**Background**

Contract cleaners at airports, stations and shopping centres cannot staff their night and off-peak floor washing. They need an autonomous scrubber-dryer: a robot that wets a hard floor, scrubs it and takes the dirty water back up while people walk past. Staff should only fill, empty, rinse and charge it.

**Goals**

- Clean at least 1,500 m² an hour, reckoned as working width times speed.
- Carry 40 litres of clean water.
- Run 3 hours on a charge at an average of 800 W, from a 25.6 V supply that suits the chargers already on site.
- Take up crumbs and small litter in the same pass, with no sweeping beforehand.
- Climb 5° ramps with a full tank.
- Emptying, rinsing and changing worn scrubbing tools must need no tools.
- One person must be able to push a dead machine aside.

**Constraints**

- At most 700 mm wide, 1,000 mm long and 1,100 mm high, over everything that sticks out.
- Turn round within a 1.5 m aisle.
- At most 150 kg empty, for van ramps and tail lifts.
- Indoor use at 5 to 35 °C, with detergent, spray and daily rinsing.
- IEC 63327 for automatic floor treatment machines, and an emergency stop to ISO 13850.
- 200 machines a year.
- Build cost about €9,000, and no more than €60,000 for all tooling.
- We are a mid-sized maker of cleaning machines. We have machining, welding, sheet metal, painting and assembly in house. Regular suppliers cover castings, forgings, extrusions, gears, composites, rubber, wire forms, circuit boards, printing and all the usual ways of moulding and forming plastics.

## Design

### What 1,500 m² an hour asks for

At walking pace, 1,500 m²/h needs about 0.42 m of brush. I take a 436 mm brush and 170 mm wheels at 120 rpm: π × 0.17 × 2 = 1.07 m/s, which gives 1,680 m²/h.

Full, the machine weighs about 130 + 40 = 170 kg. The hardest steady case is the 5° ramp while scrubbing:

- slope: 170 × 9.81 × sin 5° = 145 N
- rolling at 2%: 33 N
- brush drag: 147 N of deck × 0.4 = 59 N
- allowance for the drying blades: 60 N

That is 297 N, or 12.6 N m at each of two wheels. A 200 W motor through a 25:1 planetary gearbox gives 0.64 × 25 × 0.9 = 14 N m, and 30 N m at peak.

### Layout, from the aisle and the water

| Choice | Taken | Alternative | Why it loses |
|---|---|---|---|
| Drive | Two driven rear wheels, two front castors | One steered, driven front wheel | Needs a steering drive, and only 19% of the water's weight would press on it |
| Scrubbing | One 100 mm cylindrical brush | Two discs of about 220 mm | Fill a similar length, but leave litter for the drying blades |
| Tanks | Two alike, side by side | Two stacked | The lower mouth lies under the upper tank |
| Skin | Vacuum-formed sheet | Injection moulding | Ten large tools would far exceed €60,000 |
| Frame | Cut and folded plate, welded | Welded tube | Every unit would need its own bracket |

The machine turns about the middle of its rear axle. Its farthest corner is 598 mm away, so it turns in a 1.2 m circle. The tanks' middle lies 77 mm ahead of the axle, which puts 81% of the water on the driven wheels. That share stays the same as water passes from one tank to the other.

The battery lies at the front, on the floor plate above the castors, and keeps them loaded.

### A brush that sweeps and follows its own wear

The brush turns against the wheels, so its bristles throw litter forward over a rubber lip into a drawer. A 300 W motor drives it through a 14:34 toothed belt at about 900 rpm and 3.1 N m. Bristle drag needs 147 N × 0.4 × 0.05 m = 2.9 N m, so the margin is thin: belt and seals alone can use it up. A stronger motor, or a spring that bears part of the deck, must be chosen before release.

Four parallel links keep the deck level through 60 mm of lift. The deck's estimated 15 kg needs 147 × 143/95 = 221 N at the rod, at both ends of travel. The actuator gives 500 N. A 14 mm slot in the lift lever lets the deck rest its whole weight on the bristles. Rollers take over once bending and wear of the bristles have let it down 12 mm.

### Drying behind the wheels

Two curved rubber blades, 600 mm wide, enclose a suction slot. They reach past the brush by 68 mm on the right and 96 mm on the left. Their beam trails on an arm that swings 30° each way against springs, so a tip that catches a door frame yields. It also rolls 2° each way to follow the floor.

A second actuator of the same type lifts the tips about 50 mm. Somebody will step on the raised beam, so its lever works through a torsion spring: 15 N m over a lever of 59 mm, about 255 N, holds it up against the 165 N that the lift takes, and 29 N m, about 490 N, is the most that reaches the 500 N actuator. A spring a tenth too stiff would make that 540 N, so its tolerance and the actuator's holding load must be settled with their makers.

### Tanks under 12 kPa

The suction turbine can pull 12 kPa. On a tank's flank that is 0.428 × 0.477 × 12,000 = 2,450 N. Three deep grooves on each side and two moulded ties between the flanks are there to carry it. Whether they do, with HDPE's creep at 35 °C, must be worked out before the mould is ordered. The clean tank needs none of this, but sharing the mould saves a tool.

### Materials and processes at 200 a year

| Pieces | Material | Process, and what it asks |
|---|---|---|
| Ten covers | ABS, 3 mm | Vacuum forming, then routing; draft and rounded creases |
| Floor, cheeks, bulkheads, rails | Steel S235, 3 to 8 mm | Laser, bending, welding or screws, powder coat |
| Brush deck and drying beam | Stainless 304 | Laser, bending or rolling, welding, passivation |
| Tanks | HDPE, 5 mm | Rotomoulding; foam takes up the size tolerance |
| Tank spigots | HDPE | Turned, spin-welded |
| Wheel hubs, bearing housings | Aluminium 6061 | Turned |
| Wheel shafts | 42CrMo4 | Turned, keyways milled |
| Camera pods, debris drawer, belt cover | PA12 | Printed; no tool |
| Litter baskets | PP | Injection moulded, the one such tool |
| Blades | Natural rubber | Cut flat, bent to the beam |

Each wheel runs on two 6204 bearings. With half the full weight, 834 N, on one wheel, the outer bearing takes 834 × 35/24 = 1,220 N, against a static rating of about 6.5 kN.

### Stopping among people

Two planar scanners, three depth cameras, eight ultrasonic and ten short-range sensors watch the floor and the sides. Behind the nose lies a safety edge. It is only about 10 mm thick, so it serves only at a creep. At 1.07 m/s only the computer guards people, so a safety-rated scanner wired into the stop chain must replace the low one, with a field that shrinks at a creep, or the walls of a 1.5 m aisle would trip it; its size and price are to be worked out.

The stop button, safety edge, charge socket, lid catch and brake release lie in one chain. Opening any of them drops the main contactor and cuts the current that holds the spring brakes off, without the computer. One pull knob lifts both brakes for pushing, and keeps the chain open. Left out on a 5° ramp, with brush and blades raised, it lets 145 − 33 = 112 N roll the machine away; a lever on the handle that brakes when let go must replace it. Its place, pull, switch and cable run are to be worked out.

Motors, gearboxes, actuators, battery, turbine, pump, sensors and castors are bought.

### Looms and hoses

Looms run down the front bulkhead and along the underside of the floor, with loops to the moving deck. Units under the floor have sealed round plugs or potted leads, except the low scanner, which has a plain USB plug. Suction and drain hoses share a 38 mm size and lie in a recess of the rear cover. The water filter and its tap sit there too, within reach.

### Building and servicing

The welded frame comes first, then the drying arm, deck, wheel drives and castors. Electrics follow on the front bulkhead and a shelf. The tanks slide in from behind, and the rear bulkhead and rails shut them in. Covers go on last. With the front cover off, the battery leaves forward after one screw.

The brush comes out sideways after three thumb screws. Tank covers push on, and the filter bowl unscrews by hand.

### Check against the brief

The model below still lacks the safety scanner, brake lever on the handle, keyed plugs, check valves and the stronger brush motor or deck spring asked for here, and can't be released without them.

- **1,500 m²/h:** met, 1,680 nominal.
- **40 litres:** met for clean water, with the tank filled to its necks. About 2 litres lie below the outlet and can only be drained. The recovery tank's float shuts at 32 litres, so it may need emptying first. Past that, people would slip on what stays behind, so the controller stops the water when the tank's level sender shows 30 litres, and the machine drives on for 3.5 m to dry its track. The 2 litres between are at least 21 mm of height; on a 5° ramp the water stands up to 15 mm higher at the float than at the sender.
- **3 hours at 800 W, 25.6 V:** 2,560 Wh / 800 W = 3.2 h when new, but 2.6 h once aged to 80%; 3 hours then need about 117 Ah, not 100. The real draw is to be tested: brush 285 W, wheels 163 W on the level and turbine 400 W already make 848 W before losses, so a slower turbine or a still larger battery has to be worked out. That the 30 A charge socket suits the chargers on site isn't shown; the buyer must be asked for their plug, voltage and current.
- **Litter in one pass:** to be tested.
- **5° ramp:** 12.6 of 14 N m by these sums, but the blades' drag is only an allowance; torque and grip on wet floors are to be tested.
- **No tools for daily work and brush change:** met. Replacing a blade needs a hexagon key.
- **Pushing when dead:** brakes release, but without power brush and blades stay down: 33 + 59 + 60 = 152 N on the level, with the gearboxes' drag on top; the push force is to be tested.
- **Size:** met, 610 × 862 × 980 mm; 665 mm wide and 890 mm long with the drying beam swung fully to one side.
- **1.5 m aisle:** met, 1.2 m.
- **150 kg empty:** about 130 kg by estimate; to be weighed.
- **Climate and wet use:** to be tested.
- **IEC 63327 and ISO 13850:** missed as long as the scanner, lever, keyed plugs and check valves are lacking; the rest is to be tested.
- **Cost and tooling:** not costed; both totals are needed before release. Formed covers, one mould for both tanks and printed brackets serve them.

Weak spots that I accept, but for the changes named:

- At the pump's full 1.5 L/min, the 38 usable litres last 25 minutes, so a charge spans several fills. If all the water comes back, the recovery tank's 30 litres stop it after 20 minutes.
- The brush stops 73 mm short of the machine's right side and 101 mm short of its left.
- In tight turns the trailing beam may cut inside the wet track, and people could slip there. At 1 m radius its outer tip runs at √(1,000² − 277²) + 300 = 1,261 mm, only 19 mm outside the brush's end. For tighter turns the controller stops the water 3.5 m ahead, and until the turn ends. The jets lie 0.53 m ahead of the rear blade, so what the pump sprayed is dried by then. But the spray bar's 64 ml can drip on: their own weight drives at most 6.5 ml/s through the seven jets, so they can last 10 s or more, while 3.5 m take 3.3 s, and some may fall in the turn. The jets need check valves, which aren't in the model yet. Whether the water stops early enough for a dripping bar and a wet brush is to be tested. The 3.5 m get no fresh water, and need a second pass the other way.
- The low scanner's USB plug is not sealed, though it lies under the floor, so spray there is to be tested. The new scanner needs a sealed one.
- Some two-pole plugs on the control board differ only by lead length and sleeve. The safety edge's lead on the fan's header would blow a fuse, so both are checked before first power. Later repairs have no such check, so each stop-chain plug must fit only its own header; the choice of headers and the board's new layout are to be worked out.

design.py (build123d, millimetres) builds the pieces and their assembly, and ends with product, the parts list, where each made piece names the folder of its shop programs. Its other words: bodies: what moves as one, the first standing still; joins: how the copies of a body hold; joints: a tree, each at 0 in the pose drawn; stops: copies that meet at the end of a range; loops: pins that close a linkage; couples: gears, screws, belts and cables; rolls: how it runs on the floor; springs: their two ends; cables: drawn only; order: each copy with the way it comes from, and how far; show: about six seconds of the product at work; along: threaded on before the wire is fixed; carries: the load of its use; yearly: how many are made in a year; spec: the ratings, loads, sizes and flows of such a product; drives: what moves each axis; tools: tool points with their payload; unit: two parts of one bought reducer or screw; harnesses: wires and cables with their ends, holds and runs, cut to length. Part 1 of 6:

FILE: design.py
"""Autonomous scrubber-dryer. It drives toward -y; y = 0 is the front face, +x its left side."""

import math
from collections import defaultdict
from contextlib import contextmanager
from functools import cache

from build123d import *


SIDES = (1, -1)
HANDS = dict(zip(SIDES, ("left", "right")))
X, Y, Z = Vector(1, 0, 0), Vector(0, 1, 0), Vector(0, 0, 1)
ON, UNDER = (Align.CENTER, Align.CENTER, Align.MIN), (Align.CENTER, Align.CENTER, Align.MAX)

# ---------------------------------------------------------------- Sizes: skin
WALL, EDGE, SEAM = 3, 6, 1.2  # formed wall, radius of its creases, gap between covers
HALF, FACE, CORNER = 270, (230, 0), (267, 60)
HEM, BUMPER, WAIST_LOW, WAIST_HIGH, WAIST_TOP = 42, 88, 106, 144, 189
BELT, CREASE, HEAD, PANEL_TOP, LID_EDGE, SHOULDER, TOP = 262, 477, 729, 785, 790, 797, 848
LEAN = math.tan(math.radians(20))
WAIST_FRONT, WAIST_SIDE, ROOF = 21, 16, 228
SEAM_LOW, SEAM_HIGH, SEAM_LID, SEAM_REAR = 87, 208, 309, 712
BROW, BACK_CORNER, BACK, BACK_SLOPE = (250, 843), (267, 778), (212, 835), ((804, 845), (835, 780))
KNEE_LOW, KNEE_HIGH, KNEE_STEP = 421, 520, 58
RECESS_Y, RECESS_HALF, RECESS_TOP = 740, 158, 757  # hose recess in the rear wall
ARCH = [(259, HEM), (390, 160), (432, 160), (516, 78), (627, 78), (SEAM_REAR, 158)]
SNOUT = [(105, 100, HEAD), (83, 58, SHOULDER), (47, 34.5, 835)]  # corners of the camera nose, from below
NECK_FRONT, NECK_REAR, NECK_TOP = (22, 236), (56, SEAM_REAR), 886
VISOR, VISOR_KNEE, VISOR_TOP = [(0, 12), (50, 12), (135, 310), (126, 710), (0, 710)], 905, 914
LIGHT = [(82, 382), (119, 431), (220, 443), (220, 416), (198, 396), (145, 390), (101, 339)]
LIGHT_DEPTH = 8
DOCK = [(115, 244), (136, 204)]
SCAN_SLOT, SCAN_SLOT_Z = (278, 38), 149
FLAP, FLAP_AT = (64, 76), (188, 337)
FRONT_POCKET_Y, SIDE_POCKET_X, LOW_POCKET_X = 24, 247, 259
POD, POD_WIDTH, POD_CAMERA = [(650, 783), (726, 644), (764, 644), (760, 682), (712, 783)], 35, 70
HEIGHT, CONSOLE_HALF, CONSOLE_T, CONSOLE = 980, 139, 2, [(718, TOP), (718, 983.5), (822, 912), (822, 862), (BACK_SLOPE[0][0], BACK_SLOPE[0][1] + 0.4)]
GRIP_FOOT, GRIP_TIP, HANDLE_KNEE, HANDLE_T = (234, 48), (149, 153), 178, 10
GRILLE_T, CAMERA, CAMERA_PITCH = 6, (90, 25, 25), 45
STRUT_Y, LOW_LIDAR_Y, TOP_LIDAR_Y, LIDAR_BASE, LIDAR_PITCH = 66, 42, 190, 22, 48

# ---------------------------------------------------------------- Sizes: frame and tanks
FLOOR, FLOOR_T, SHEET, PLATE = 285, 4, 3, 8
UNDERSIDE = FLOOR - FLOOR_T
FRONT_WALL, REAR_WALL, WALL_HALF, WALL_TOP = 256, 702, 235, 775  # outer faces of the two bulkheads
RAIL_FROM, RAIL_TO, RAIL_X, RAIL_TOP = 242, 692, 202, WALL_TOP + SHEET
CHEEK_TAB, TAB_PLAY, FRONT_TAB_Y = 40, 0.25, 140  # each cheek stands in a slot of the floor
SHELF, STAY_Z = 543, 784
TANK, TANK_X, TANK_Y, TANK_WALL, TANK_R = (232, 428, 477), 119, 475, 5, 20  # 40 litres each below the necks; the float shuts the recovery tank at 32
TANK_TOP, TANK_FRONT, TANK_REAR = FLOOR + TANK[2], TANK_Y - TANK[1] / 2, TANK_Y + TANK[1] / 2
GROOVES, GROOVE_R, GROOVE_DEPTH, GROOVE_LIP = 3, 26, 16, 8
TIE_Y, TIE_MOUTH, TIE_WAIST = 492, 42, 30  # two moulded tubes tie each tank's flanks together
FALL, SUMP_D, SUMP_OUT, SUMP_LENGTH = 2, 66, 14, 90  # the tank's floor falls by 2 degrees to a sump, which hangs in a slot of the frame's floor
MOUTH_D, MOUTH_Y, HATCH_Y, FILLER_D, FILLER_H, LEVEL_X, LEVEL_Y = 130, 573, 377, 154, 42, 43, 448
GASKET_D, GASKET_T, GASKET_Z, GASKET_SQUEEZE = 168, 8, -15, 2.5
PAD_T, PAD_GAP, CUSHION_T = 3, 2, 16  # thin pads place the tanks' fronts; cushions in 10 mm gaps, behind and above, take up the moulding's 1%
CLINCH = {4: (5.4, 7.9, 2), 5: (6.4, 8.7, 2), 6: (8.7, 11, 4)}  # self-clinching nuts: hole, body, height
BATTERY, BATTERY_Y = (320, 175, 232), 132.5
HOLD_DOWN = (BATTERY[1] / 2 + 0.5, SHEET + BATTERY[2] + PAD_GAP, 28, 30)  # the battery's strap: half span, height, foot, width
TURBINE_X, TURBINE_Z, TURBINE_EARS, BOBBIN, EXHAUST = 140, 700, 84, 15, (55, 36)
AIR_SEAT, TURBINE_GASKET = (80, 32, 6), (72, 40, 20)  # outside, bore, thickness: the seat squeezes the foam by 30%, and may stand 4 mm off its centre
INLET_X, INLET_Z, DRAIN_Z, DRAIN_Y, DRAIN_TOP, DRAIN_BEND, PORT_HOLE = 56, 700, 304, 821, 700, 50, 54
FEED_X, FEED_Z, FEED_D, FEED_LENGTH, FEED_HOLE = -42, 325, 20, 70, 32  # the feed spigot has the size of 20 mm PE pipe, and carries the filter in the rear recess
FILTER_Y, TAP_D, DRAIN_TAP_H = 769, 14, 62  # the drain tap's mouth stands 5 mm over the 40 litre level
PUMP_X, PUMP_Y, VALVE_Y = -192, 140, 52
FAN, FAN_PITCH = (80, 80, 25), 71.5
LOOM_X, LOOM_Y, BUS_X = 62, 232, 235
HINGE_X, HINGE_Z, HINGE_YS, LEAF_T, BOW_T = -254, 800, (390, 630), 6, 5
HINGE_FOOT = (11, 47, 76, 5)  # its outer and inner edge from the pin, length, thickness
CATCH, STRIKE = (40, 24, 14), (20, 40, 2)

# ---------------------------------------------------------------- Sizes: running gear
AXLE_Y, WHEEL_D, RIM_D, TYRE_X, TYRE_W = 552, 170, 146, 192, 60
AXLE_Z = WHEEL_D / 2
DRIVE_X, PILOT_D, HOUSING_PCD, GEARBOX_PCD, CAP_PCD = 158, 82, 99, 70, 118
INNER_BEARING, OUTER_BEARING, SPACER, HUB_X, HUB_FACE = 180, 204, 10, 228, 246  # along the axle
# Of each pair of sealed C3 bearings, the inboard one is pressed into an N7 seat. The other slides in an H7 seat, BEARING_FLOAT off its shoulder
WHEEL_SEAT, BRUSH_SEAT, SLIDING, BEARING_FLOAT, SEAL_W = 46.98, 27.98, 0.03, 0.3, 7
WHEEL_RATIO, DRIVE_TURN, OUTPUT_D, SLEEVE_D = 25, 30, 20, 38  # the drives' sockets look forward and DRIVE_TURN up
BRAKE_LEVER, RELEASE_ANGLE, RELEASE_PULL = 30, 15, 16
CASTOR_X, CASTOR_Y, CASTOR_D, CASTOR_H, CASTOR_TRAIL, CASTOR_PITCH, BEAM_T = 150, 125, 80, 110, 26, 56, 8
LINK_X, LINK_Y, LINK_Z, LINK_GAP, LINK_RUN, DECK_LIFT = 94, 190, 142, 60, 140, 60
LINK_ANGLE = math.degrees(math.atan2(DECK_LIFT / 2, LINK_RUN))
LINK = math.hypot(LINK_RUN, DECK_LIFT / 2)
LUG_Y, LUG_Z = LINK_Y + LINK_RUN, LINK_Z - DECK_LIFT / 2
LEVER, ACTUATOR, SHAFT_D = 95, 165, 20  # lever's length, actuator from pin to pin, cross shafts
# Bristles and blades are drawn just touching the floor. At work the rods draw in by OVERRUN, and a slot of FLOAT in each lever lets deck and squeegee float on the floor.
# The deck's whole weight presses the brush and follows its wear; its rollers land only after BRUSH_SINK, over half the bristles' length.
# The squeegee sinks by BLADE_BEND onto its castors
OVERRUN, FLOAT, BRUSH_SINK, BLADE_BEND = 9, 14, 12, 4
BUSH_FLANGE, END_PLAY, PIVOT_LENGTH = 1.5, 0.25, 12
WELD_PLAY = (PIVOT_LENGTH - PLATE - BUSH_FLANGE) / 2  # at each side of a pivot between two weldments
STAND_OFF, BOSS_OFF = BUSH_FLANGE + WELD_PLAY, BUSH_FLANGE + END_PLAY
BRUSH_Y, BRUSH_D, DECK_RIGHT, DECK_LEFT, DECK_T = 395, 100, -237, 207, 4
BRUSH_Z = BRUSH_D / 2
HOOD = [(452, 22), (452, 78), (424, 108), (366, 108), (338, 78), (338, 22)]
MOTOR_Y, MOTOR_Z, MOTOR_PCD, SPINDLE_PCD = 415, 152, 56, 50  # 104 from the brush: an HTD 330-5M belt
MOTOR_TEETH, BRUSH_TEETH, PULLEY_X, TAKE_UP = 14, 34, 215, 4
BELT_LEAN = math.degrees(math.atan2(MOTOR_Y - BRUSH_Y, MOTOR_Z - BRUSH_Z))
GAUGE_Y, GAUGE_D, TAIL_Y, TAIL_D, ROLLER_W = 305, 48, 436, 32, 15
SPRAY, SPRAY_Z, SPRAY_INLET, SPRAY_NUT = 16, 66, -150, 4
TRAY_RIGHT, TRAY_LEFT, TRAY_FRONT, TRAY_LOW, TRAY_TOP, TRAY_RISE, HOOD_T = -210, 166, 198, 18, 40, 5, 2  # the debris tray's guide; its ledge rises by 5 degrees
TRAY_END, PULL_H, PULL_Z, DETENT_HOLE = 10, 12, 30, 8  # the tray's right wall, the pull that is screwed to it, and the hole for its detent
SILL, LIP_SLOPE, LIP = (266.5, 37.5), 50, (47.5, 2)
SPLASH_Z, SPLASH_LENGTH = 36, 420
YOKE_Y, YOKE_Z, YOKE_LIFT, SWING_Y, SWING, ROLL, STOP_D, STOP_REACH = 505, 150, 12, 560, 30, 2, 12, 45
TONGUE_TOP, ARM_TOP, ARM_HALF, CARRIER_Y, TILT_GAP = YOKE_Z + PLATE / 2, 167, 28, 700, 3
KINGPIN_D, BOSS_D, BOSS_BORE, BOSS_H = 20, 32, 23, 52
# The squeegee's lever turns on a kingpin of its own, and a torsion spring holds its tail on the yoke's shaft with 15 N m: 255 N at the rod, where the lift takes 165.
# A foot on the raised beam winds the spring by RELIEF, to 29 N m or 490 N at the rod; then the beam stands on the floor
RELIEF_Y, RELIEF_Z, RELIEF, RELIEF_WIRE, RELIEF_COIL, RELIEF_PITCH, RELIEF_WIND, RELIEF_FREE = 508, 186, 20, 7, 42, 8.8, 4 * 360 + 45, 21
RELIEF_LEG, RELIEF_ARM, RELIEF_START = 29, 21, 8.5  # the legs, where each meets its pin, and the upper one's x
TRAILER_D, TRAILER_H, TRAILER_TRAIL, TRAILER_STEM = 32, 42, 10, 30  # the squeegee's castors
FRONT_ARC, REAR_ARC = (818, 660), (856, 492)  # faces that the blades lie on: y in the middle, radius
BLADE_HALF, BEAM_HALF, BLADE_H, BLADE_T, RIB_LOW, STRAP_Z, STRAP_T = 300, 280, 58, 3, 22, 38, 2
BEAM_TOP, NOZZLE_Y, KNOB_AT, GUARD_AT, GUARD = BLADE_H + DECK_T, 837, (52, 790), (273, 722), (64, 10)  # the rollers stand proud of steel and blades
RIB, BLADE = (-DECK_T, DECK_T, BEAM_HALF, RIB_LOW, BLADE_H, 4), (0, BLADE_T, BLADE_HALF, 0, BLADE_H, 5)  # in the words of curved_strip
STRAP = (BLADE_T, STRAP_T, BEAM_HALF - 4, STRAP_Z - 11, STRAP_Z + 11, 4.5, 10)
NOTCHES, NOTCH = range(-20, 21, 5), (6, 11)  # in the front blade, to let the water in: angles, size


# ---------------------------------------------------------------- Helpers
def at(point, out=Z, across=None):
    """A place whose z axis points along out."""
    out = Vector(out).normalized()
    across = Vector(across or (Y if abs(out.X) > 0.9 else X))
    return Plane(Vector(point), across - out * across.dot(out), out).location


def out_of(place):
    return Plane(place).z_dir


def flipped(v):
    return Vector(-v.X, v.Y, v.Z)


def paired(*places):
    """The places on the left side, then their twins on the right."""
    return [*places, *(at(flipped(p.position), flipped(out_of(p)), flipped(Plane(p).x_dir)) for p in places)]


def on_side(places, side):
    return [p for p in places if p.position.X * side > 0]


def ring(pcd, count, z=0, start=45):
    return [Rot(0, 0, start + 360 * k / count) * Pos(pcd / 2, 0, z) for k in range(count)]


def corners(dx, dy, z=0):
    return [Pos(x, y, z) for x in sorted({-dx / 2, dx / 2}) for y in sorted({-dy / 2, dy / 2})]


def within(bases, places):
    return [b * p for b in (bases if isinstance(bases, list) else [bases]) for p in places]


def symmetric(half):
    return [*half, *((-x, y) for x, y in reversed(half) if x)]


def drill(places, d, depth=16):
    """Holes that go in against each place's z axis."""
    with Locations(*(p * Pos(0, 0, 0.5) for p in places)):
        Cylinder(d / 2, depth + 0.5, align=UNDER, mode=Mode.SUBTRACT)


def outline(points, plane=Plane.XY, radius=0, grow=0):
    """A sketch of a polygon, grown by an offset and with rounded corners."""
    turning = sum(a[0] * b[1] - b[0] * a[1] for a, b in zip(points, [*points[1:], points[0]]))
    with BuildSketch(plane) as sketch:
        Polygon(*(points if turning > 0 else points[::-1]), align=None)
        if grow:
            offset(amount=grow, kind=Kind.INTERSECTION)
        if radius:
            fillet(sketch.vertices(), radius)
    return sketch.sketch


def half_section(*points):
    """A sketch of (diameter, z) points, to revolve about z."""
    return outline([(d / 2, z) for d, z in points], Plane.XZ)


def bent(points, t, plane, radius=None):
    """The section of a bent sheet: one face runs through the points, and the metal lies to its left."""
    line, radius = [Vector(p) for p in points], radius or t
    ways = [(b - a).normalized() for a, b in zip(line, line[1:])]
    meets = list(zip([ways[0], *ways], [*ways, ways[-1]]))
    other = [p + Z.cross(a + b) * (t / (1 + a.dot(b))) for p, (a, b) in zip(line, meets)]
    with BuildSketch(plane) as sketch:
        Polygon(*line, *other[::-1], align=None)
        for p, q, (a, b) in list(zip(line, other, meets))[1:-1]:
            for corner, r in zip((q, p) if a.cross(b).Z > 0 else (p, q), (radius, radius + t)):
                fillet(sketch.vertices().sort_by_distance(corner)[0], r)
    return sketch.sketch


def flange(a, b, toward, away, t, leg, angle=90):
    """A bend of radius t and its straight leg, on the edge a-b of the sheet's face that it turns toward."""
    a, b, toward = Vector(a), Vector(b), Vector(toward)
    away = (b - a).cross(toward).normalized() * math.copysign(1, (b - a).cross(toward).dot(Vector(away)))
    with BuildPart() as p:
        with BuildSketch(Plane(a + toward * t, away, away.cross(toward))):
            with BuildLine():
                inner, outer = CenterArc((0, 0), t, -90, angle), CenterArc((0, 0), 2 * t, -90, angle)
                Polyline(inner @ 1, inner @ 1 + (inner % 1) * leg, outer @ 1 + (inner % 1) * leg, outer @ 1)
                Line(outer @ 0, inner @ 0)
            make_face()
        extrude(amount=(b - a).length, dir=(b - a).normalized())
    return p.part


# ---------------------------------------------------------------- The skin's facets; each plane's normal points out
CORE = (0, 400, 500)


def facet(a, b, c, inside=CORE):
    a, b, c = Vector(a), Vector(b), Vector(c)
    normal = (b - a).cross(c - a).normalized()
    return Plane(a, z_dir=normal * math.copysign(1, normal.dot(a - Vector(inside))))


def upright(a, b, inside=CORE, lean=0, z=0):
    """The facet over the line a-b of the plan at height z; it leans back by lean."""
    return facet((*a, z), (*b, z), (b[0], b[1] + lean, z + 1), inside)


def crosswise(a, b, inside=CORE):
    """The facet through the line a-b of the side view."""
    return facet((0, *a), (0, *b), (1, *b), inside)


def tucked(wall, z0, z1, depth):
    """The facet that leaves an upright wall at z0, and lies depth inside it at z1."""
    return Plane((wall.origin.X, wall.origin.Y, z0), z_dir=wall.z_dir * abs(z1 - z0) + Z * math.copysign(depth, z1 - z0))


def limit(way, reach):
    return Plane(way * (reach * sum(way)), z_dir=way)


def mirrored(*planes):
    return [*planes, *(Plane(flipped(p.origin), z_dir=flipped(p.z_dir)) for p in planes if abs(p.z_dir.X) > 1e-6)]


def on_facet(plane, x=None, y=None, z=None, across=None):
    """The place on a facet that has the two coordinates given."""
    way, start = Vector(x is None, y is None, z is None), Vector(x or 0, y or 0, z or 0)
    return at(start + way * ((plane.origin - start).dot(plane.z_dir) / way.dot(plane.z_dir)), plane.z_dir, across)


def block(planes, inset=0, radius=None):
    """The solid behind the facets, each moved in by inset, with rounded creases."""
    radius = EDGE - inset if radius is None else radius
    with BuildPart() as p:
        with Locations(CORE):
            Box(800, 1100, 1200)
        for plane in planes:
            split(bisect_by=plane.offset(-inset - radius), keep=Keep.BOTTOM)
        if radius:
            offset(amount=radius, kind=Kind.ARC)
    return p.part


def pocket(mouth, floor, inset, radius):
    """What a pocket takes out of the skin: each wall runs from an edge of the mouth to the floor's corner under its start."""
    middle = sum((Vector(v) for v in (*mouth, *floor)), Vector()) / (2 * len(mouth))
    walls = [facet(a, b, c, middle) for a, b, c in zip(mouth, [*mouth[1:], mouth[0]], floor)]
    return block([*walls, facet(*floor[:3], middle), facet(*mouth[:3], middle).offset(12)], -inset, radius + inset)


PLAN = [(0, 0), FACE, CORNER, (HALF, SEAM_LOW), (HALF, SEAM_REAR)]
FRONT, CHAMFER, CHEEK, SIDE = (upright(a, b) for a, b in zip(PLAN, PLAN[1:]))
SLOPE, HIGH_CHAMFER = (upright(a, b, lean=LEAN, z=CREASE) for a, b in zip(PLAN, PLAN[1:3]))
FLANK = facet((HALF, SEAM_LOW, BELT), (HALF, SEAM_HIGH, HEAD), (HALF - 2, SEAM_LOW - 40, BELT))  # draws in toward the front, as draft
FRONT_FACETS = mirrored(FRONT, CHAMFER, SLOPE, HIGH_CHAMFER, FLANK)
SHOULDER_FACET = facet((HALF, 0, SHOULDER), (HALF, 1, SHOULDER), (ROOF, 0, TOP))
RAMP = facet((236, 104, 735), (234, 197, 799), (266, 255, 799))
TEMPLE, FOREHEAD = upright((233, 92), (239, BROW[0])), crosswise(((SHOULDER - CREASE) * LEAN, SHOULDER), BROW)
SNOUT_INSIDE, SNOUT_ROOT = (0, 150, 780), (111, 117, SHOULDER)
SNOUT_FACE = crosswise(SNOUT[0][1:], SNOUT[2][1:], SNOUT_INSIDE)
SNOUT_CHEEK = facet(SNOUT[1], SNOUT[2], SNOUT_ROOT, SNOUT_INSIDE)
SNOUT_TOP = crosswise(SNOUT[2][1:], (BROW[0], BROW[1] - 2))
SNOUT_FACETS = mirrored(SNOUT_FACE, SNOUT_TOP, SNOUT_CHEEK, facet(SNOUT[0], SNOUT[1], SNOUT_ROOT, SNOUT_INSIDE))
BACK_TOP, BACK_FACET = crosswise((SEAM_REAR, TOP), BACK_SLOPE[0]), crosswise(*BACK_SLOPE)
VISOR_EDGES = [upright(a, b) for a, b in zip(VISOR, VISOR[1:])]
VISOR_WALLS = [tucked(w, NECK_TOP, VISOR_KNEE, 2) for w in VISOR_EDGES]

# ---------------------------------------------------------------- Places of sensors and units
FRONT_SONARS = paired(at((163, FRONT_POCKET_Y, 517), -Y))
SIDE_SONARS = paired(at((SIDE_POCKET_X, 238, 397), X))
HEAD_SONARS = paired(on_facet(TEMPLE, y=152, z=790, across=(0, 0.87, 0.5)))
REAR_SONARS = paired(at((191, BACK[1] - KNEE_STEP, 380), Y, Z))
NOSE_RANGERS = paired(at((163, WAIST_FRONT, 125), -Y, Z), on_facet(CHAMFER.offset(-WAIST_SIDE), y=43, z=125, across=Z))
SKIRT_RANGERS = paired(at((HALF - WAIST_SIDE, 136, 125), X, Z), at((LOW_POCKET_X, 474, 184), X, Z))
HEAD_RANGERS = paired(on_facet(SLOPE, x=162, z=770))
SONAR_CANS, RANGER_CANS = corners(21, 0), corners(16, 0)
GRILLE_AT = on_facet(SNOUT_FACE.offset(GRILLE_T), x=0, z=780, across=Z)
POD_WAY = (Vector(0, *POD[1]) - Vector(0, *POD[0])).normalized()
POD_FACES = [at(Vector(s * (HALF + POD_WIDTH / 2), *POD[0]) + POD_WAY * POD_CAMERA, POD_WAY.cross(X), POD_WAY * -s) for s in SIDES]
CAMERA_SOCKET = at((0, CAMERA[1] / 2, -18), Y)
POD_SOCKET = (POD_FACES[0] * Pos(0, 0, 2) * CAMERA_SOCKET).position
CAMERA_HOLES = paired(at((HALF, POD_SOCKET.Y, POD_SOCKET.Z), X))  # for the cameras' plugs
DESK = at((Vector(0, *CONSOLE[1]) + Vector(0, *CONSOLE[2])) / 2, crosswise(*CONSOLE[1:3]).z_dir) * Pos(0, 4, 0)
STOP_AT, KEY_AT = DESK * Pos(-110, 5, 0), DESK * Pos(110, 5, 0)
HANDLE_AT = on_facet(BACK_FACET, x=0, z=815, across=-X)
LOW_LIDAR, TOP_LIDAR = Pos(0, LOW_LIDAR_Y, CASTOR_H + BEAM_T), at((0, TOP_LIDAR_Y, NECK_TOP + 2 + LIDAR_BASE), -Z, -X)
FLAP_PLACE = at((FLAP_AT[0], 0, FLAP_AT[1]), -Y)
MAGNETS, LANYARD_HOLE = corners(0, FLAP[1] - 12, -1.5), Pos(-24, -20, -11)
BOARD, BOARD_AT = (160, 120), at((-138, FRONT_WALL - 8, 690), -Y)
DRIVER, DRIVER_AT = (97, 150, 31), at((2, FRONT_WALL, 668), -Y)
COMPUTER, COMPUTER_AT = (170, 55, 100), Pos(-125, 104, SHELF)
CONVERTER, CONVERTER_AT = (74, 50, 25), Pos(-170, 180, SHELF)
FUSE_BOX, FUSE_BOX_AT = (120, 85, 32), Pos(45, 112, SHELF)
CONTACTOR, CONTACTOR_AT = (56, 38, 58), Pos(185, 90, SHELF)
SENSOR_HUB, HUB_PITCH, SENSOR_HUBS = (30, 90, 18), 17, [at((s * 135, 122, UNDERSIDE), -Z, -X) for s in SIDES]
BATTERY_AT, TURBINE_AT = Pos(0, BATTERY_Y, FLOOR + SHEET), at((TURBINE_X, FRONT_WALL - BOBBIN, TURBINE_Z), -Y)
PUMP_AT, VALVE_AT = Pos(PUMP_X, PUMP_Y, FLOOR), Pos(PUMP_X, VALVE_Y, FLOOR)
FILTER_AT, FILTER_OUT, HOSE_HOLE = Pos(FEED_X, FILTER_Y, FEED_Z), at((-26, 0, -30), -Z), at((-92, RECESS_Y, 232), Y)
EXHAUST_X, EXHAUST_Y = TURBINE_X + EXHAUST[0], FRONT_WALL - BOBBIN - EXHAUST[1]
AIR_PORT, FEED_PORT = at((TURBINE_X, TANK_FRONT, TURBINE_Z), -Y), at((FEED_X, TANK_REAR, FEED_Z), Y)
INLET_PORT, DRAIN_PORTS = at((INLET_X, TANK_REAR, INLET_Z), Y), [at((s * TANK_X, TANK_REAR + SUMP_OUT, DRAIN_Z), Y) for s in SIDES]
PORT_HOLES = [at((port.position.X, RECESS_Y, port.position.Z), Y) for port in (INLET_PORT, *DRAIN_PORTS)]
SPIGOT_HOLE = at((FEED_X, RECESS_Y, FEED_Z), Y)
MOUTHS, HATCHES = (paired(Pos(TANK_X, y, TANK_TOP + FILLER_H)) for y in (MOUTH_Y, HATCH_Y))
LEVEL_PORTS = [Pos(s * LEVEL_X, LEVEL_Y, TANK_TOP) * Rot(0, 0, -45 * s) for s in SIDES]
FAN_AT, RELEASE_AT = Pos(211, 137, FLOOR), at((38, RECESS_Y - WALL, 258), Y)
CATCH_AT, STRIKE_AT = at((RAIL_X - SHEET, TANK_Y, TOP - WALL - STRIKE[2] - CATCH[1] / 2 - 0.3), X), at((RAIL_X + 4, TANK_Y, TOP - WALL), -Z)
AXLES = [at((0, AXLE_Y, AXLE_Z), X * s, (-Y).rotate(Axis.X, -DRIVE_TURN)) for s in SIDES]
BRAKE_PIVOT = at((-34, 0, 30), Y, -X)
LEVER_TIPS = [(axle * BRAKE_PIVOT * Pos(BRAKE_LEVER, 0)).position for axle in AXLES]
FLOOR_GROMMETS, SHELF_GROMMETS = [*(Pos(x, LOOM_Y, FLOOR) for x in (LOOM_X, -LOOM_X, -BUS_X)), Pos(PUMP_X, 218, FLOOR)], [Pos(215, 140, SHELF), Pos(-208, 227, SHELF)]
VISOR_HOLE, CONSOLE_HOLE = Pos(0, 600, NECK_TOP + 2), on_facet(BACK_TOP, x=-70, y=762)
CASTORS = [Pos(s * CASTOR_X, CASTOR_Y, CASTOR_H) for s in SIDES]
HINGES = [Pos(HINGE_X, y, HINGE_Z) for y in HINGE_YS]
BRUSH_AXIS, MOTOR_AXIS = at((0, BRUSH_Y, BRUSH_Z), X), at((0, MOTOR_Y, MOTOR_Z), X)
DECK_LEVER, YOKE_LEVER = Pos(0, LINK_Y, LINK_Z) * Rot(-LINK_ANGLE, 0, 0), Pos(0, YOKE_Y, YOKE_Z) * Rot(-YOKE_LIFT / 2, 0, 0)
DECK_ROD_PIN, YOKE_ROD_PIN = ((lever * Pos(0, 0, LEVER)).position for lever in (DECK_LEVER, YOKE_LEVER))
DECK_STROKE, YOKE_STROKE = (round(2 * LEVER * math.sin(math.radians(a)), 1) for a in (LINK_ANGLE, YOKE_LIFT / 2))
SLOT_TURN = Rot(-math.degrees(math.asin(FLOAT / 2 / LEVER)), 0, 0)  # brings the front end of a lever's slot to the rod's pin
GAUGES = [at((x, GAUGE_Y, GAUGE_D / 2 + BRUSH_SINK), -X) for x in (DECK_RIGHT - DECK_T, DECK_LEFT)]
TAIL_AT, GUARDS = at((DECK_RIGHT - 2 * DECK_T, TAIL_Y, TAIL_D / 2 + BRUSH_SINK), -X), paired(Pos(*GUARD_AT, BEAM_TOP))
SPRAY_PORT = Pos(SPRAY_INLET, HOOD[-1][0] - SPRAY / 2, SPRAY_Z + SPRAY / 2 + SPRAY_NUT)
TRAY_DETENT = at((TRAY_RIGHT + 40, TRAY_FRONT, PULL_Z), -Y)
TRAY_DRAINS = [(x, TRAY_FRONT + 20) for x in range(TRAY_RIGHT + 20, TRAY_LEFT, 20)]
PULL_SCREWS = [at((TRAY_RIGHT - HOOD_T, TRAY_FRONT + y, PULL_Z), -X) for y in (10, 30)]
YOKE_POSTS, ARM_POSTS = paired(Pos(135, 528, TONGUE_TOP)), paired(Pos(20, 620, ARM_TOP))
SWING_AXIS, ROLL_AXIS = Pos(0, SWING_Y, TONGUE_TOP), at((0, CARRIER_Y, ARM_TOP - PLATE - BOSS_D / 2), -Y)  # where each kingpin leaves its plate
SWING_STOPS = paired(SWING_AXIS * Rot(0, 0, -SWING) * Pos(ARM_HALF + STOP_D / 2, STOP_REACH))
RELIEF_AXIS = at((BOSS_H + BOSS_OFF - PLATE / 2, RELIEF_Y, RELIEF_Z), -X)
RELIEF_AT, RELIEF_REACH = at((RELIEF_START + RELIEF_PITCH * RELIEF_WIND / 360, RELIEF_Y, RELIEF_Z), -X), (RELIEF_COIL + RELIEF_WIRE + STOP_D) / 2
RELIEF_PIN = Pos(PLATE / 2, RELIEF_Y, RELIEF_Z) * Rot(RELIEF_WIND, 0, 0) * at((0, RELIEF_REACH, RELIEF_ARM), X)
RELIEF_SEAT = Pos(0, RELIEF_REACH, -RELIEF_ARM) * RELIEF_AXIS
RELIEF_TIPS = [(RELIEF_AT * Pos(RELIEF_COIL / 2, RELIEF_LEG)).position, (Pos(RELIEF_START, RELIEF_Y, RELIEF_Z) * Rot(RELIEF_WIND, 0, 0) * Pos(0, RELIEF_COIL / 2, RELIEF_LEG)).position]
ROLL_STOPS = paired(ROLL_AXIS * Rot(0, 0, -ROLL) * Pos(36, (BOSS_D - STOP_D) / 2))
KNOBS = paired(Pos(*KNOB_AT, BEAM_TOP + TILT_GAP + PLATE))
TILT_SCREWS = paired(*(KNOBS[0] * Pos(16, y) for y in (-16, 16)))
TRAILERS = [Pos(s * 150, 763, BEAM_TOP) for s in SIDES]

# ---------------------------------------------------------------- Places of screws: under the head, z pointing out
ABOVE, BELOW = BELT + 10, BELT - 10
FRONT_SCREWS = paired(*(on_facet(CHAMFER, y=y, z=ABOVE) for y in (15, 30)))
EAR_SCREWS = paired(*(on_facet(HIGH_CHAMFER, x=246, z=z) for z in (567, 584)))
NOSE_SCREWS = paired(*(on_facet(CHAMFER, y=y, z=BELOW) for y in (15, 30)))
TAB_X = 194
WAIST_SCREWS, STRIP_SCREWS = paired(at((TAB_X, WAIST_FRONT, 121), -Y)), paired(at((TAB_X, 14, 52), -Y))
PANEL_SCREWS = paired(*(at((HALF, y, ABOVE), X) for y in (128, 314, 333, 646, 665)))
SKIRT_SCREWS = paired(*(at((HALF, y, BELOW), X) for y in (128, 314, 333, 646)), at((HALF, 646, 207), X))
TOP_SCREWS = paired(*(at((HALF, y, 765), X) for y in (340, 468, 596)))
HEAD_SCREWS = paired(on_facet(RAMP, x=246, z=761), on_facet(RAMP, x=246, z=774))
SEAT_SCREWS = paired(on_facet(SNOUT_CHEEK, y=62, z=818))
DOCK_SCREWS = paired(at((84, 1, 223), -Y))
VISOR_SCREWS = paired(*(on_facet(VISOR_WALLS[2], y=y, z=896.5) for y in (340, 512, 684)))
DESK_SCREWS, SILL_SCREWS = ([at((x, CONSOLE[0][0] - 2, z), -Y) for x in xs] for z, xs in ((971, (-112, 0, 112)), (858, (-112, 112))))
CONSOLE_SCREWS = DESK_SCREWS + SILL_SCREWS
BEZEL_SCREWS = [at(Vector(f.position.X, *POD[0]) + POD_WAY * s + out_of(f) * 2, out_of(f)) for f in POD_FACES for s in (14, 148)]
HANDLE_SCREWS = [HANDLE_AT * Pos(x, 0, HANDLE_T) for x in (-150, -60, 60, 150)]
GRIP_SCREW = at((-14, 0, 0), -X)
DOOR_SCREWS = [at((DECK_RIGHT - 2 * DECK_T, y, z), -X) for y, z in ((406, 110), (452, 48), (338, 42))]
STUB_SCREWS = [at((DECK_RIGHT - 2 * DECK_T, BRUSH_Y, z), -X) for z in (BRUSH_Z, BRUSH_Z - 18)]
GRILLE_SCREWS = [GRILLE_AT * at((x, y, -GRILLE_T - WALL), -Z) for x, y in ((-36, 66), (-36, -66), (36, 36), (36, -36))]
POD_SCREWS = paired(at((HALF - WALL, 696, 772), -X), at((HALF - WALL, 705, 756), -X))
LIGHT_SCREWS = paired(*(at((x, WALL + LIGHT_DEPTH + 1.6, z), Y) for x, z in ((50, 336), (50, 385), (190, 442.5))))
FOOT_SCREWS = paired(*(on_facet(BACK_TOP.offset(-WALL), x=118, y=y) * Rot(180, 0, 0) for y in (742, 788)))
NECK_SCREWS = [Pos(x, y, NECK_TOP + 2) for x, y in ((0, 335), (0, 450), (-28, 685), (28, 685))]
CLIP_SCREWS = paired(at((TANK_X, RECESS_Y - WALL, 620), -Y))
REAR_SCREWS = paired(at((66, RECESS_Y, 256), Y))
SPLASH_SCREWS = [at(((DECK_LEFT + DECK_RIGHT) / 2 + 80 * k, HOOD[0][0] - HOOD_T, SPLASH_Z), -Y) for k in range(-2, 3)]
FAN_SCREWS, CATCH_SCREWS = corners(FAN_PITCH, FAN_PITCH, FAN[2]), [Pos(x, -5, CATCH[2]) for x in (-14, 14)]
WALL_SCREWS = [paired(*(Pos(x, y, FLOOR + SHEET) for x in xs)) for xs, y in (((134, 164), FRONT_WALL - 16), ((180, 210), REAR_WALL + 15))]
RAIL_SCREWS = [paired(Pos(211, y, RAIL_TOP)) for y in (FRONT_WALL + 18, REAR_WALL - 20)]
BRACKET_SCREWS = paired(Pos(249, 252, RAIL_TOP), Pos(249, 278, RAIL_TOP))
SHELF_SCREWS = paired(*(at((x, FRONT_WALL - SHEET, SHELF + 17), -Y) for x in (115, 150)))
POSTS = paired(Pos(232, 84, FLOOR))
STAY_SCREWS = paired(*(at((x, REAR_WALL + FLOOR_T, 748), Y) for x in (20, 150)))
STRAP_SCREW = Pos(0, BATTERY_Y - BATTERY[1] / 2 - 18, FLOOR + SHEET)
COVER_SCREWS = [at((DECK_LEFT + DECK_T + 4, y, z), X) for y, z in ((349, 54), (448, 42), (449, 112))]
HINGE_BASE, HINGE_LEAF = [Pos(HINGE_FOOT[1] - 8, y, RAIL_TOP + HINGE_FOOT[3] - HINGE_Z) for y in (-30, 30)], mirrored(SHOULDER_FACET)[1].offset(-WALL - BOW_T - LEAF_T)
LEAF_SCREWS = [on_facet(HINGE_LEAF, y=y + dy, z=HINGE_Z + 20) * Rot(180, 0, 0) for y in HINGE_YS for dy in (-15, 15)]
BOARD_HOLES = [*corners(BOARD[0] - 10, BOARD[1] - 10), *corners(0, BOARD[1] - 10)]
FEET = {"driver": corners(70, DRIVER[1] + 12, 3), "computer": corners(140, COMPUTER[1] + 12, 3), "converter": corners(CONVERTER[0] + 12, 0, 3),
        "fuses": corners(90, FUSE_BOX[1] + 12, 3), "contactor": corners(0, CONTACTOR[1] + 12, 3), "hub": corners(0, SENSOR_HUB[1] + 12, 3),
        "pump": [Pos(-34, y, 3) for y in (-15, 15)], "valve": [Pos(-24, y, 3) for y in (-8, 8)]}

# ---------------------------------------------------------------- Sockets of bought units: plug, and mouth in the unit's own frame
PLUGS = {"SB50": (35.5, 16, 15), "XT60": (15.5, 8.2, 8), "MR60": (19, 8, 8), "Mini-Fit 2x2": (9.6, 9.6, 9), "Micro-Fit 2x1": (6.9, 3.9, 6),
         "Micro-Fit 2x4": (12.9, 6.9, 6), "JST XH 2": (7.3, 5.7, 5), "JST XH 3": (9.8, 5.7, 5), "JST XH 4": (12.3, 5.7, 5), "JST PH 4": (9.8, 4.5, 4.5), "USB-A": (12.5, 5, 12), "USB-C": (8.6, 2.8, 6.5)}
SEALED = {"M23 6": (23, 12), "M12 power 4": (12, 9), "M12 8": (12, 9), "M8 3": (8, 7), "M8 4": (8, 7), "M5 4": (5, 5)}
SOCKETS = {
    "Battery": {"main": ("SB50", at((BATTERY[0] / 2, 7.5, 165), X)), "charge": ("XT60", at((BATTERY[0] / 2, 5, 70), X)), "can": ("JST XH 3", at((-BATTERY[0] / 2, -20, 190), -X))},
    "Charge socket": {"back": ("XT60", at((0, -5, -26), -Z)), "contact": ("JST XH 2", at((0, 7, -26), -Z))},
    "Fan": {"lead": ("lead", at((28, FAN[1] / 2, 18), Y))}, "Safety edge": {"lead": ("lead", at((-140, 9, 78)))},
    "Lid catch": {"lead": ("lead", at((0, -CATCH[1] / 2, 9), -Y))}, "Release body": {"lead": ("lead", at((0, 7.5, -45), -Z))},
    "Contactor": {"coil": ("JST XH 2", at((20, 0, CONTACTOR[2])))},
    "Fuse box": {**{name: ("XT60", at((x, 28, FUSE_BOX[2]))) for name, x in (("driver", -27), ("brush", -5), ("turbine", 17))}, "board": ("Mini-Fit 2x2", at((-48, 28, FUSE_BOX[2])))},
    "Converter": {"in": ("Micro-Fit 2x1", at((20, 10, CONVERTER[2]))), "out": ("Micro-Fit 2x1", at((-28, 0, CONVERTER[2])))},
    "Computer": {**{f"usb{k + 1}": ("USB-A", at((-28 + 22 * k, 10, COMPUTER[2]), Z, Y)) for k in range(5)}, "screen": ("USB-C", at((-50, 10, COMPUTER[2]), Z, Y)),
                 "power": ("Micro-Fit 2x1", at((-73, 10, COMPUTER[2]))), "can": ("JST XH 3", at((77, 10, COMPUTER[2]), Z, Y))},
    "Wheel driver": {"power": ("XT60", at((12, -12, DRIVER[2]))), "can": ("JST XH 3", at((-30, 30, DRIVER[2]))), "torque off": ("JST XH 4", at((-30, 8, DRIVER[2]))),
                     **{f"{hand} {name}": (plug, at((s * x, -DRIVER[1] / 2, 19), -Y))
                        for s, hand in HANDS.items() for name, plug, x in (("motor", "MR60", 34), ("encoder", "Micro-Fit 2x4", 12))}},
    "Wheel stator": {"power": ("M12 power 4", at((38, 0, 80), X, Z))}, "Wheel brake": {"coil": ("M8 3", at((35, 0, 33), X, Z))}, "Wheel encoder": {"signal": ("M12 8", at((32, 0, 14.5), X))},
    "Brush stator": {"power": ("M23 6", at((0, -14, DECK_LEFT - 125), -Z, Y)), "can": ("M8 3", at((0, 18, DECK_LEFT - 125), -Z, Y))},
    "Sensor hub": {f"port {k + 1}": ("M8 4", at((0, HUB_PITCH * (k - 2), SENSOR_HUB[2]))) for k in range(5)},
    "Actuator case": {"lead": ("M12 8", at((-38, 0, 14), -Z, Y))},
    "Turbine": {"power": ("XT60", at((-45, -10, 116), -X)), "can": ("JST XH 3", at((-45, 10, 116), -X))},
    "Pump": {"lead": ("JST XH 2", at((0, 0, 130)))}, "Valve": {"lead": ("JST XH 2", at((0, 0, 80)))},
    "Level float": {"lead": ("lead", at((0, -17, 14), -Y))},
    "Sonar": {"bus": ("JST PH 4", SONAR_CANS[1] * at((0, 0, -11), -Z))}, "Range sensor": {"bus": ("M5 4", RANGER_CANS[1] * at((0, 0, -7), -Z))},
    "Depth camera": {"usb": ("USB-C", CAMERA_SOCKET)}, "Lidar": {"usb": ("USB-C", at((0, 30, LIDAR_BASE / 2), Y))},
    "Touch screen": {"usb": ("USB-C", at((-55, -15, -16), -Z))}, "Stop button": {"contacts": ("JST XH 4", at((0, 0, -38), -Z))}, "Key switch": {"contacts": ("JST XH 2", at((0, 0, -30), -Z))},
}
# Headers of the IO board: kind, place, and the nets of the pins
BUS, WET_BUS, LIFT = "+5V BUS_A BUS_B GND", "WET_5V BUS_A BUS_B GND", "{0}_A {0}_B +5V GND {0}_HA {0}_HB"
HEADERS = {"J1": ("Mini-Fit 4", 66, -22, "+24V VM GND GND"), "J2": ("Micro-Fit 6", -72, 34, "+24V KEY KEY CHAIN_1 SAFE BRAKE_HI"), "J3": ("XH 2", 68, 2, "COIL_HI COIL_LO"),
           "J4": ("Micro-Fit 2", -12, -6, "KEY GND"), "J5": ("XH 4", 10, -48, "BRAKE_HI BRAKE_LO BRAKE_HI BRAKE_LO"), "J6": ("Micro-Fit 6", 31, -46, LIFT.format("DECK")),
           "J7": ("Micro-Fit 6", 49, -46, LIFT.format("YOKE")), "J8": ("XH 4", -56, -48, "VM PUMP_LO VM VALVE_LO"), "J9": ("XH 2", -42, -9, "KEY LIGHT_LO"),
           "J10": ("GH 4", -34, -48, BUS), "J11": ("GH 4", -72, -24, BUS), "J12": ("XH 3", 66, 22, "CAN_H CAN_L GND"), "J13": ("GH 4", -30, 49, BUS),
           "J14": ("XH 4", 26, 49, "LEVEL_1 GND LEVEL_2 GND"), "J15": ("XH 2", -72, -10, "KEY GND"), "J16": ("XH 2", -72, 4, "CHAIN_1 EDGE_OK"), "J17": ("XH 2", -20, -48, "CHAIN_2 CHAIN_3"),
           "J18": ("XH 2", 46, 49, "CHAIN_3 CHAIN_4"), "J19": ("XH 2", 68, 36, "CHAIN_4 COIL_HI"), "J20": ("XH 4", 65, -8, "BRAKE_HI EDGE_OK GND GND"), "J21": ("XH 3", -33, -28, "CAN_H CAN_L GND"),
           "J22": ("GH 4", -48, 49, BUS), "J23": ("GH 4", -72, -33, WET_BUS), "J24": ("GH 4", -72, 15, WET_BUS)}
TVS_OFFSET = 5.5  # from each header of the sensor bus to its suppressor array
LIGHT_LINE, LIGHT_HEADER = [(91, 360), (132, 410), (214, 422)], (-188, 404)


def cut_sockets(piece):
    for plug, mouth in SOCKETS[piece].values():
        if plug in SEALED:
            d, deep = SEALED[plug]
            drill([mouth], d, deep)
            with Locations(mouth * Pos(0, 0, -0.5)):  # the contacts' carrier
                Cylinder(d / 3, deep - 0.5, align=UNDER)
        elif plug in PLUGS:
            wide, high, deep = PLUGS[plug]
            with Locations(mouth):
                Box(wide + 0.4, high + 0.4, deep, align=UNDER, mode=Mode.SUBTRACT)
            if plug in ("SB50", "XT60"):
                with Locations(*within(mouth, corners(0.46 * wide, 0, -1))):  # contacts
                    Cylinder(0.2 * high, deep - 1, align=UNDER)


# ---------------------------------------------------------------- The skin: inset 0 is its outside, WALL its inside and the forming tools' face
LOW_ENDS = [limit(Z, BELT + 60), limit(Y, SEAM_REAR + 60)]


def waisted(walls, inset, *ends, radius=None):
    """Adds the three bands of the lower skin; walls: each facet, with the depth of its waist."""
    for band in ([tucked(w, WAIST_TOP, WAIST_HIGH, d) for w, d in walls], [w.offset(-d) for w, d in walls], [tucked(w, BUMPER, WAIST_LOW, d) for w, d in walls]):
        add(block(mirrored(*ends, *(w for w, _ in walls), *band), inset, radius))


def sink(skin, mouth, floor, inset, radius=WALL, lips=(4, 1)):
    """Sinks a pocket into the skin; lips: the radius of its mouth outside and inside."""
    add(pocket(mouth, floor, inset, radius), mode=Mode.SUBTRACT)
    fillet(skin.edges(Select.NEW), lips[inset > 0])


@cache
def nose_skin(inset):
    dock = symmetric(DOCK)
    with BuildPart() as p:
        waisted([(FRONT, WAIST_FRONT), (CHAMFER, WAIST_SIDE), (CHEEK, WAIST_SIDE)], inset, LOW_ENDS[0], limit(Y, SEAM_LOW + 40), radius=1.5 if inset else EDGE)
        # A chin under the scanner breaks the waist
        add(block(mirrored(LOW_ENDS[0], FRONT, limit(Y, 60), facet((70, 0, 90), (48, 0, 130), (92, WAIST_FRONT, 90), (0, 30, 100))), inset))
        # and a brow over it
        add(block(mirrored(LOW_ENDS[0], FRONT, limit(Y, 60), limit(-Z, SCAN_SLOT_Z), facet((46, 0, WAIST_TOP), (44, 0, 168), (68, WAIST_FRONT, WAIST_TOP), (0, 30, 180))), inset))
        sink(p, [(x * 1.05, 0, z + math.copysign(6, z - 224)) for x, z in dock], [(x * 1.015, WALL, z + math.copysign(1.5, z - 224)) for x, z in dock], inset)
    return p.part


@cache
def skirt_skin(inset):
    behind = [*LOW_ENDS, SIDE, limit(-Y, 150)]
    with BuildPart() as p:
        waisted([(SIDE, WAIST_SIDE)], inset, *LOW_ENDS, FRONT)
        # The waist runs out toward the wheel arch
        add(block(mirrored(*behind, upright((HALF - WAIST_SIDE, 190), (HALF, 322))), inset))
        add(block(mirrored(*behind, facet((HALF, 316, WAIST_TOP), (HALF, 200, BUMPER), (HALF - WAIST_SIDE, 182, WAIST_LOW))), inset))
        sink(p, [(HALF, y, z) for y, z in ((454, 149), (513, 149), (513, 217), (454, 217))], [(LOW_POCKET_X, y, z) for y, z in ((462, 160), (488, 160), (488, 208), (462, 208))], inset)
    return p.part


@cache
def front_skin(inset):
    with BuildPart() as p:
        add(block(FRONT_FACETS, inset))
        for s in SIDES:
            sink(p, [(s * x, 0, z) for x, z in ((98, 481), (222, 481), (222, 546), (98, 546))], [(s * x, FRONT_POCKET_Y, z) for x, z in ((133, 499), (193, 499), (193, 535), (133, 535))], inset)
    return p.part


@cache
def panel_skin(inset):
    with BuildPart() as p:
        add(block(mirrored(SIDE), inset))
        sink(p, [(HALF, y, z) for y, z in ((170, 352), (302, 352), (302, 440), (193, 440))], [(SIDE_POCKET_X, y, z) for y, z in ((200, 377), (276, 377), (276, 417), (210, 417))], inset)
    return p.part


def neck(inset, *ends):
    plan = [(0, NECK_FRONT[1]), NECK_FRONT, NECK_REAR]
    return block(mirrored(*ends, limit(-Z, SHOULDER), *(tucked(upright(a, b), TOP, NECK_TOP, 3) for a, b in zip(plan, plan[1:]))), inset)


@cache
def head_skin(inset):
    # Top, shoulder and side draw in toward the front, as draft
    shoulder = facet((HALF, SEAM_LID, SHOULDER), (ROOF, SEAM_LID, TOP), (HALF - 4, BROW[0], SHOULDER))
    side = facet((HALF, SEAM_HIGH, HEAD), (HALF, SEAM_LID, PANEL_TOP), (HALF - 2, SEAM_HIGH - 40, HEAD))
    crown = [SLOPE, FOREHEAD, crosswise(BROW, (SEAM_LID, TOP)), shoulder, HIGH_CHAMFER, limit(-Z, HEAD - 50), limit(Y, SEAM_LID + 40)]
    with BuildPart() as p:
        add(block(mirrored(*crown, TEMPLE), inset))
        add(block(mirrored(*crown, RAMP, side), inset))
        add(block([*SNOUT_FACETS, limit(-Z, HEAD - 20), limit(Y, BROW[0] + 20)], inset))
        add(neck(inset, crosswise((NECK_FRONT[1], NECK_TOP - 2), (SEAM_LID, NECK_TOP)), limit(Y, SEAM_LID + 30)))
    return p.part


@cache
def lid_skin(inset):
    with BuildPart() as p:
        add(block(mirrored(tucked(SIDE, LID_EDGE, SHOULDER, 0.5), SHOULDER_FACET, limit(Z, TOP)), inset))
        add(neck(inset, limit(Z, NECK_TOP)))
    return p.part

@cache
def rear_skin(inset):
    plan = [BACK_CORNER, BACK, (0, BACK[1])]
    edges = list(zip(plan, plan[1:]))
    shoulder = facet((HALF, SEAM_REAR, SHOULDER), (ROOF, SEAM_REAR, TOP), (*BACK_CORNER, SHOULDER - 4))
    common = [upright(PLAN[-1], BACK_CORNER), limit(-Y, SEAM_REAR - 50)]
    knee = [upright(a, b, lean=KNEE_STEP / (KNEE_HIGH - KNEE_LOW), z=KNEE_HIGH) for a, b in edges]
    low = [upright((a[0], a[1] - KNEE_STEP), (b[0], b[1] - KNEE_STEP)) for a, b in edges]
    recess = symmetric([(RECESS_HALF, 0), (RECESS_HALF, RECESS_TOP)])
    with BuildPart() as p:
        add(block(mirrored(*common, *knee, *(upright(a, b) for a, b in edges), shoulder, BACK_TOP, BACK_FACET), inset))
        add(block(mirrored(*common, *low, limit(Z, KNEE_HIGH)), inset))
        sink(p, [(x * 1.1, BACK[1], z * 1.02) for x, z in recess], [(x, RECESS_Y, z) for x, z in recess], inset, 12, (EDGE, EDGE - WALL))
    return p.part


def cover(skin, side_view, from_x=-HALF - 10):
    """The wall of a skin inside an outline of the side view, less half a seam all round."""
    with BuildPart() as p:
        extrude(outline(side_view, Plane.YZ.offset(from_x), grow=-SEAM / 2), HALF + 10 - from_x)
        add(skin(0), mode=Mode.INTERSECT)
        add(skin(WALL), mode=Mode.SUBTRACT)
    return p.part


def light_outline(grow, y=0, radius=3):
    return outline(symmetric(LIGHT), Plane.XZ.offset(-y), radius, grow)


def window(middle, size):
    """A routed window, seen from the front."""
    with BuildSketch(Plane.XZ) as sketch:
        with Locations(middle):
            RectangleRounded(*size, 4)
    return sketch.sketch


FRONT_VIEW = [(-10, BELT), (SEAM_LOW, BELT), (SEAM_HIGH, HEAD), (-10, HEAD)]
PANEL_VIEW = [(SEAM_LOW, BELT), (SEAM_REAR, BELT), (SEAM_REAR, PANEL_TOP), (SEAM_LID, PANEL_TOP), (SEAM_HIGH, HEAD)]
SKIRT_VIEW = [(SEAM_LOW, HEM), *ARCH, (SEAM_REAR, BELT), (SEAM_LOW, BELT)]
HEAD_VIEW = [(0, HEAD), (SEAM_HIGH, HEAD), (SEAM_LID, PANEL_TOP), (SEAM_LID, VISOR_TOP), (0, VISOR_TOP)]
HEAD_WINDOWS = [((0, 781), (64, 92)), *(((s * 58, 775), (38, 34)) for s in SIDES)]  # for the camera and the bay's cooling air


def make_nose():
    with BuildPart() as p:
        add(cover(nose_skin, [(-10, HEM), (SEAM_LOW, HEM), (SEAM_LOW, BELT), (-10, BELT)]))
        extrude(window((0, SCAN_SLOT_Z), SCAN_SLOT), -40, mode=Mode.SUBTRACT)
        drill(NOSE_SCREWS + WAIST_SCREWS + DOCK_SCREWS, 4.5, 6)
        drill(within(NOSE_RANGERS, RANGER_CANS), 12.5, 6)
    return p.part


@cache
def make_left_skirt():
    with BuildPart() as p:
        add(cover(skirt_skin, SKIRT_VIEW, 200))
        drill(on_side(SKIRT_SCREWS, 1), 4.5, 6)
        drill(within(on_side(SKIRT_RANGERS, 1), RANGER_CANS), 12.5, 6)
    return p.part


def make_right_skirt():
    return mirror(make_left_skirt(), Plane.YZ)


def make_front_cover():
    with BuildPart() as p:
        add(cover(front_skin, FRONT_VIEW))
        extrude(light_outline(0.3, radius=3.3), -10, mode=Mode.SUBTRACT)
        extrude(window(FLAP_AT, FLAP), -10, mode=Mode.SUBTRACT)
        drill(FRONT_SCREWS + EAR_SCREWS, 4.5, 6)
        drill(within(FRONT_SONARS, SONAR_CANS), 16.2, 6)
    return p.part


@cache
def make_left_panel():
    with BuildPart() as p:
        add(cover(panel_skin, PANEL_VIEW, 200))
        drill(on_side(PANEL_SCREWS + TOP_SCREWS + POD_SCREWS, 1), 4.5, 6)
        drill(within(SIDE_SONARS[0], SONAR_CANS), 16.2, 6)
        drill(CAMERA_HOLES[:1], 16, 6)
    return p.part


def make_right_panel():
    return mirror(make_left_panel(), Plane.YZ)


def make_head():
    with BuildPart() as p:
        add(cover(head_skin, HEAD_VIEW))
        for middle, size in HEAD_WINDOWS:
            extrude(window(middle, size), -120, mode=Mode.SUBTRACT)
        drill(HEAD_SCREWS + SEAT_SCREWS, 4, 5)
        drill(GRILLE_SCREWS, 3, 5)
        drill(within(HEAD_SONARS, SONAR_CANS), 16.2, 5)
        drill(within(HEAD_RANGERS, RANGER_CANS), 12.5, 5)
    return p.part


def make_seam_seal():
    """A T-section on the head's lower edge. Its web fills the seam, where the front cover squeezes it by a fifth, and its flange laps behind both covers."""
    with BuildPart() as p:
        for inset, low, high in ((WALL, -12, 4), (1, -0.75, 0.75)):
            add(block([*FRONT_FACETS, limit(Y, SEAM_HIGH + 20)], inset) & block([limit(-Z, HEAD + low), limit(Z, HEAD + high), limit(Y, SEAM_HIGH - 4), *mirrored(RAMP.offset(-inset))], radius=0))
        add(block(FRONT_FACETS, WALL + 1.5), mode=Mode.SUBTRACT)
    return p.part


def make_lid():
    with BuildPart() as p:
        add(cover(lid_skin, [(SEAM_LID, LID_EDGE), (SEAM_REAR, LID_EDGE), (SEAM_REAR, VISOR_TOP), (SEAM_LID, VISOR_TOP)]))
        drill(NECK_SCREWS, 4.5, 8)
        drill([VISOR_HOLE], 22, 8)
    return p.part


def make_rear_cover():
    with BuildPart() as p:
        add(cover(rear_skin, [ARCH[-1], (900, ARCH[-1][1]), (900, VISOR_TOP), (SEAM_REAR, VISOR_TOP)]))
        drill(REAR_SCREWS + FOOT_SCREWS + CLIP_SCREWS, 4.5, 5)
        drill(HANDLE_SCREWS, 9)
        drill([CONSOLE_HOLE, RELEASE_AT * Pos(0, 0, WALL)], 32, 5)
        drill(PORT_HOLES, PORT_HOLE, 5)
        drill([SPIGOT_HOLE, HOSE_HOLE], FEED_HOLE, 5)
        drill(within(REAR_SONARS, SONAR_CANS), 16.2, 5)
    return p.part
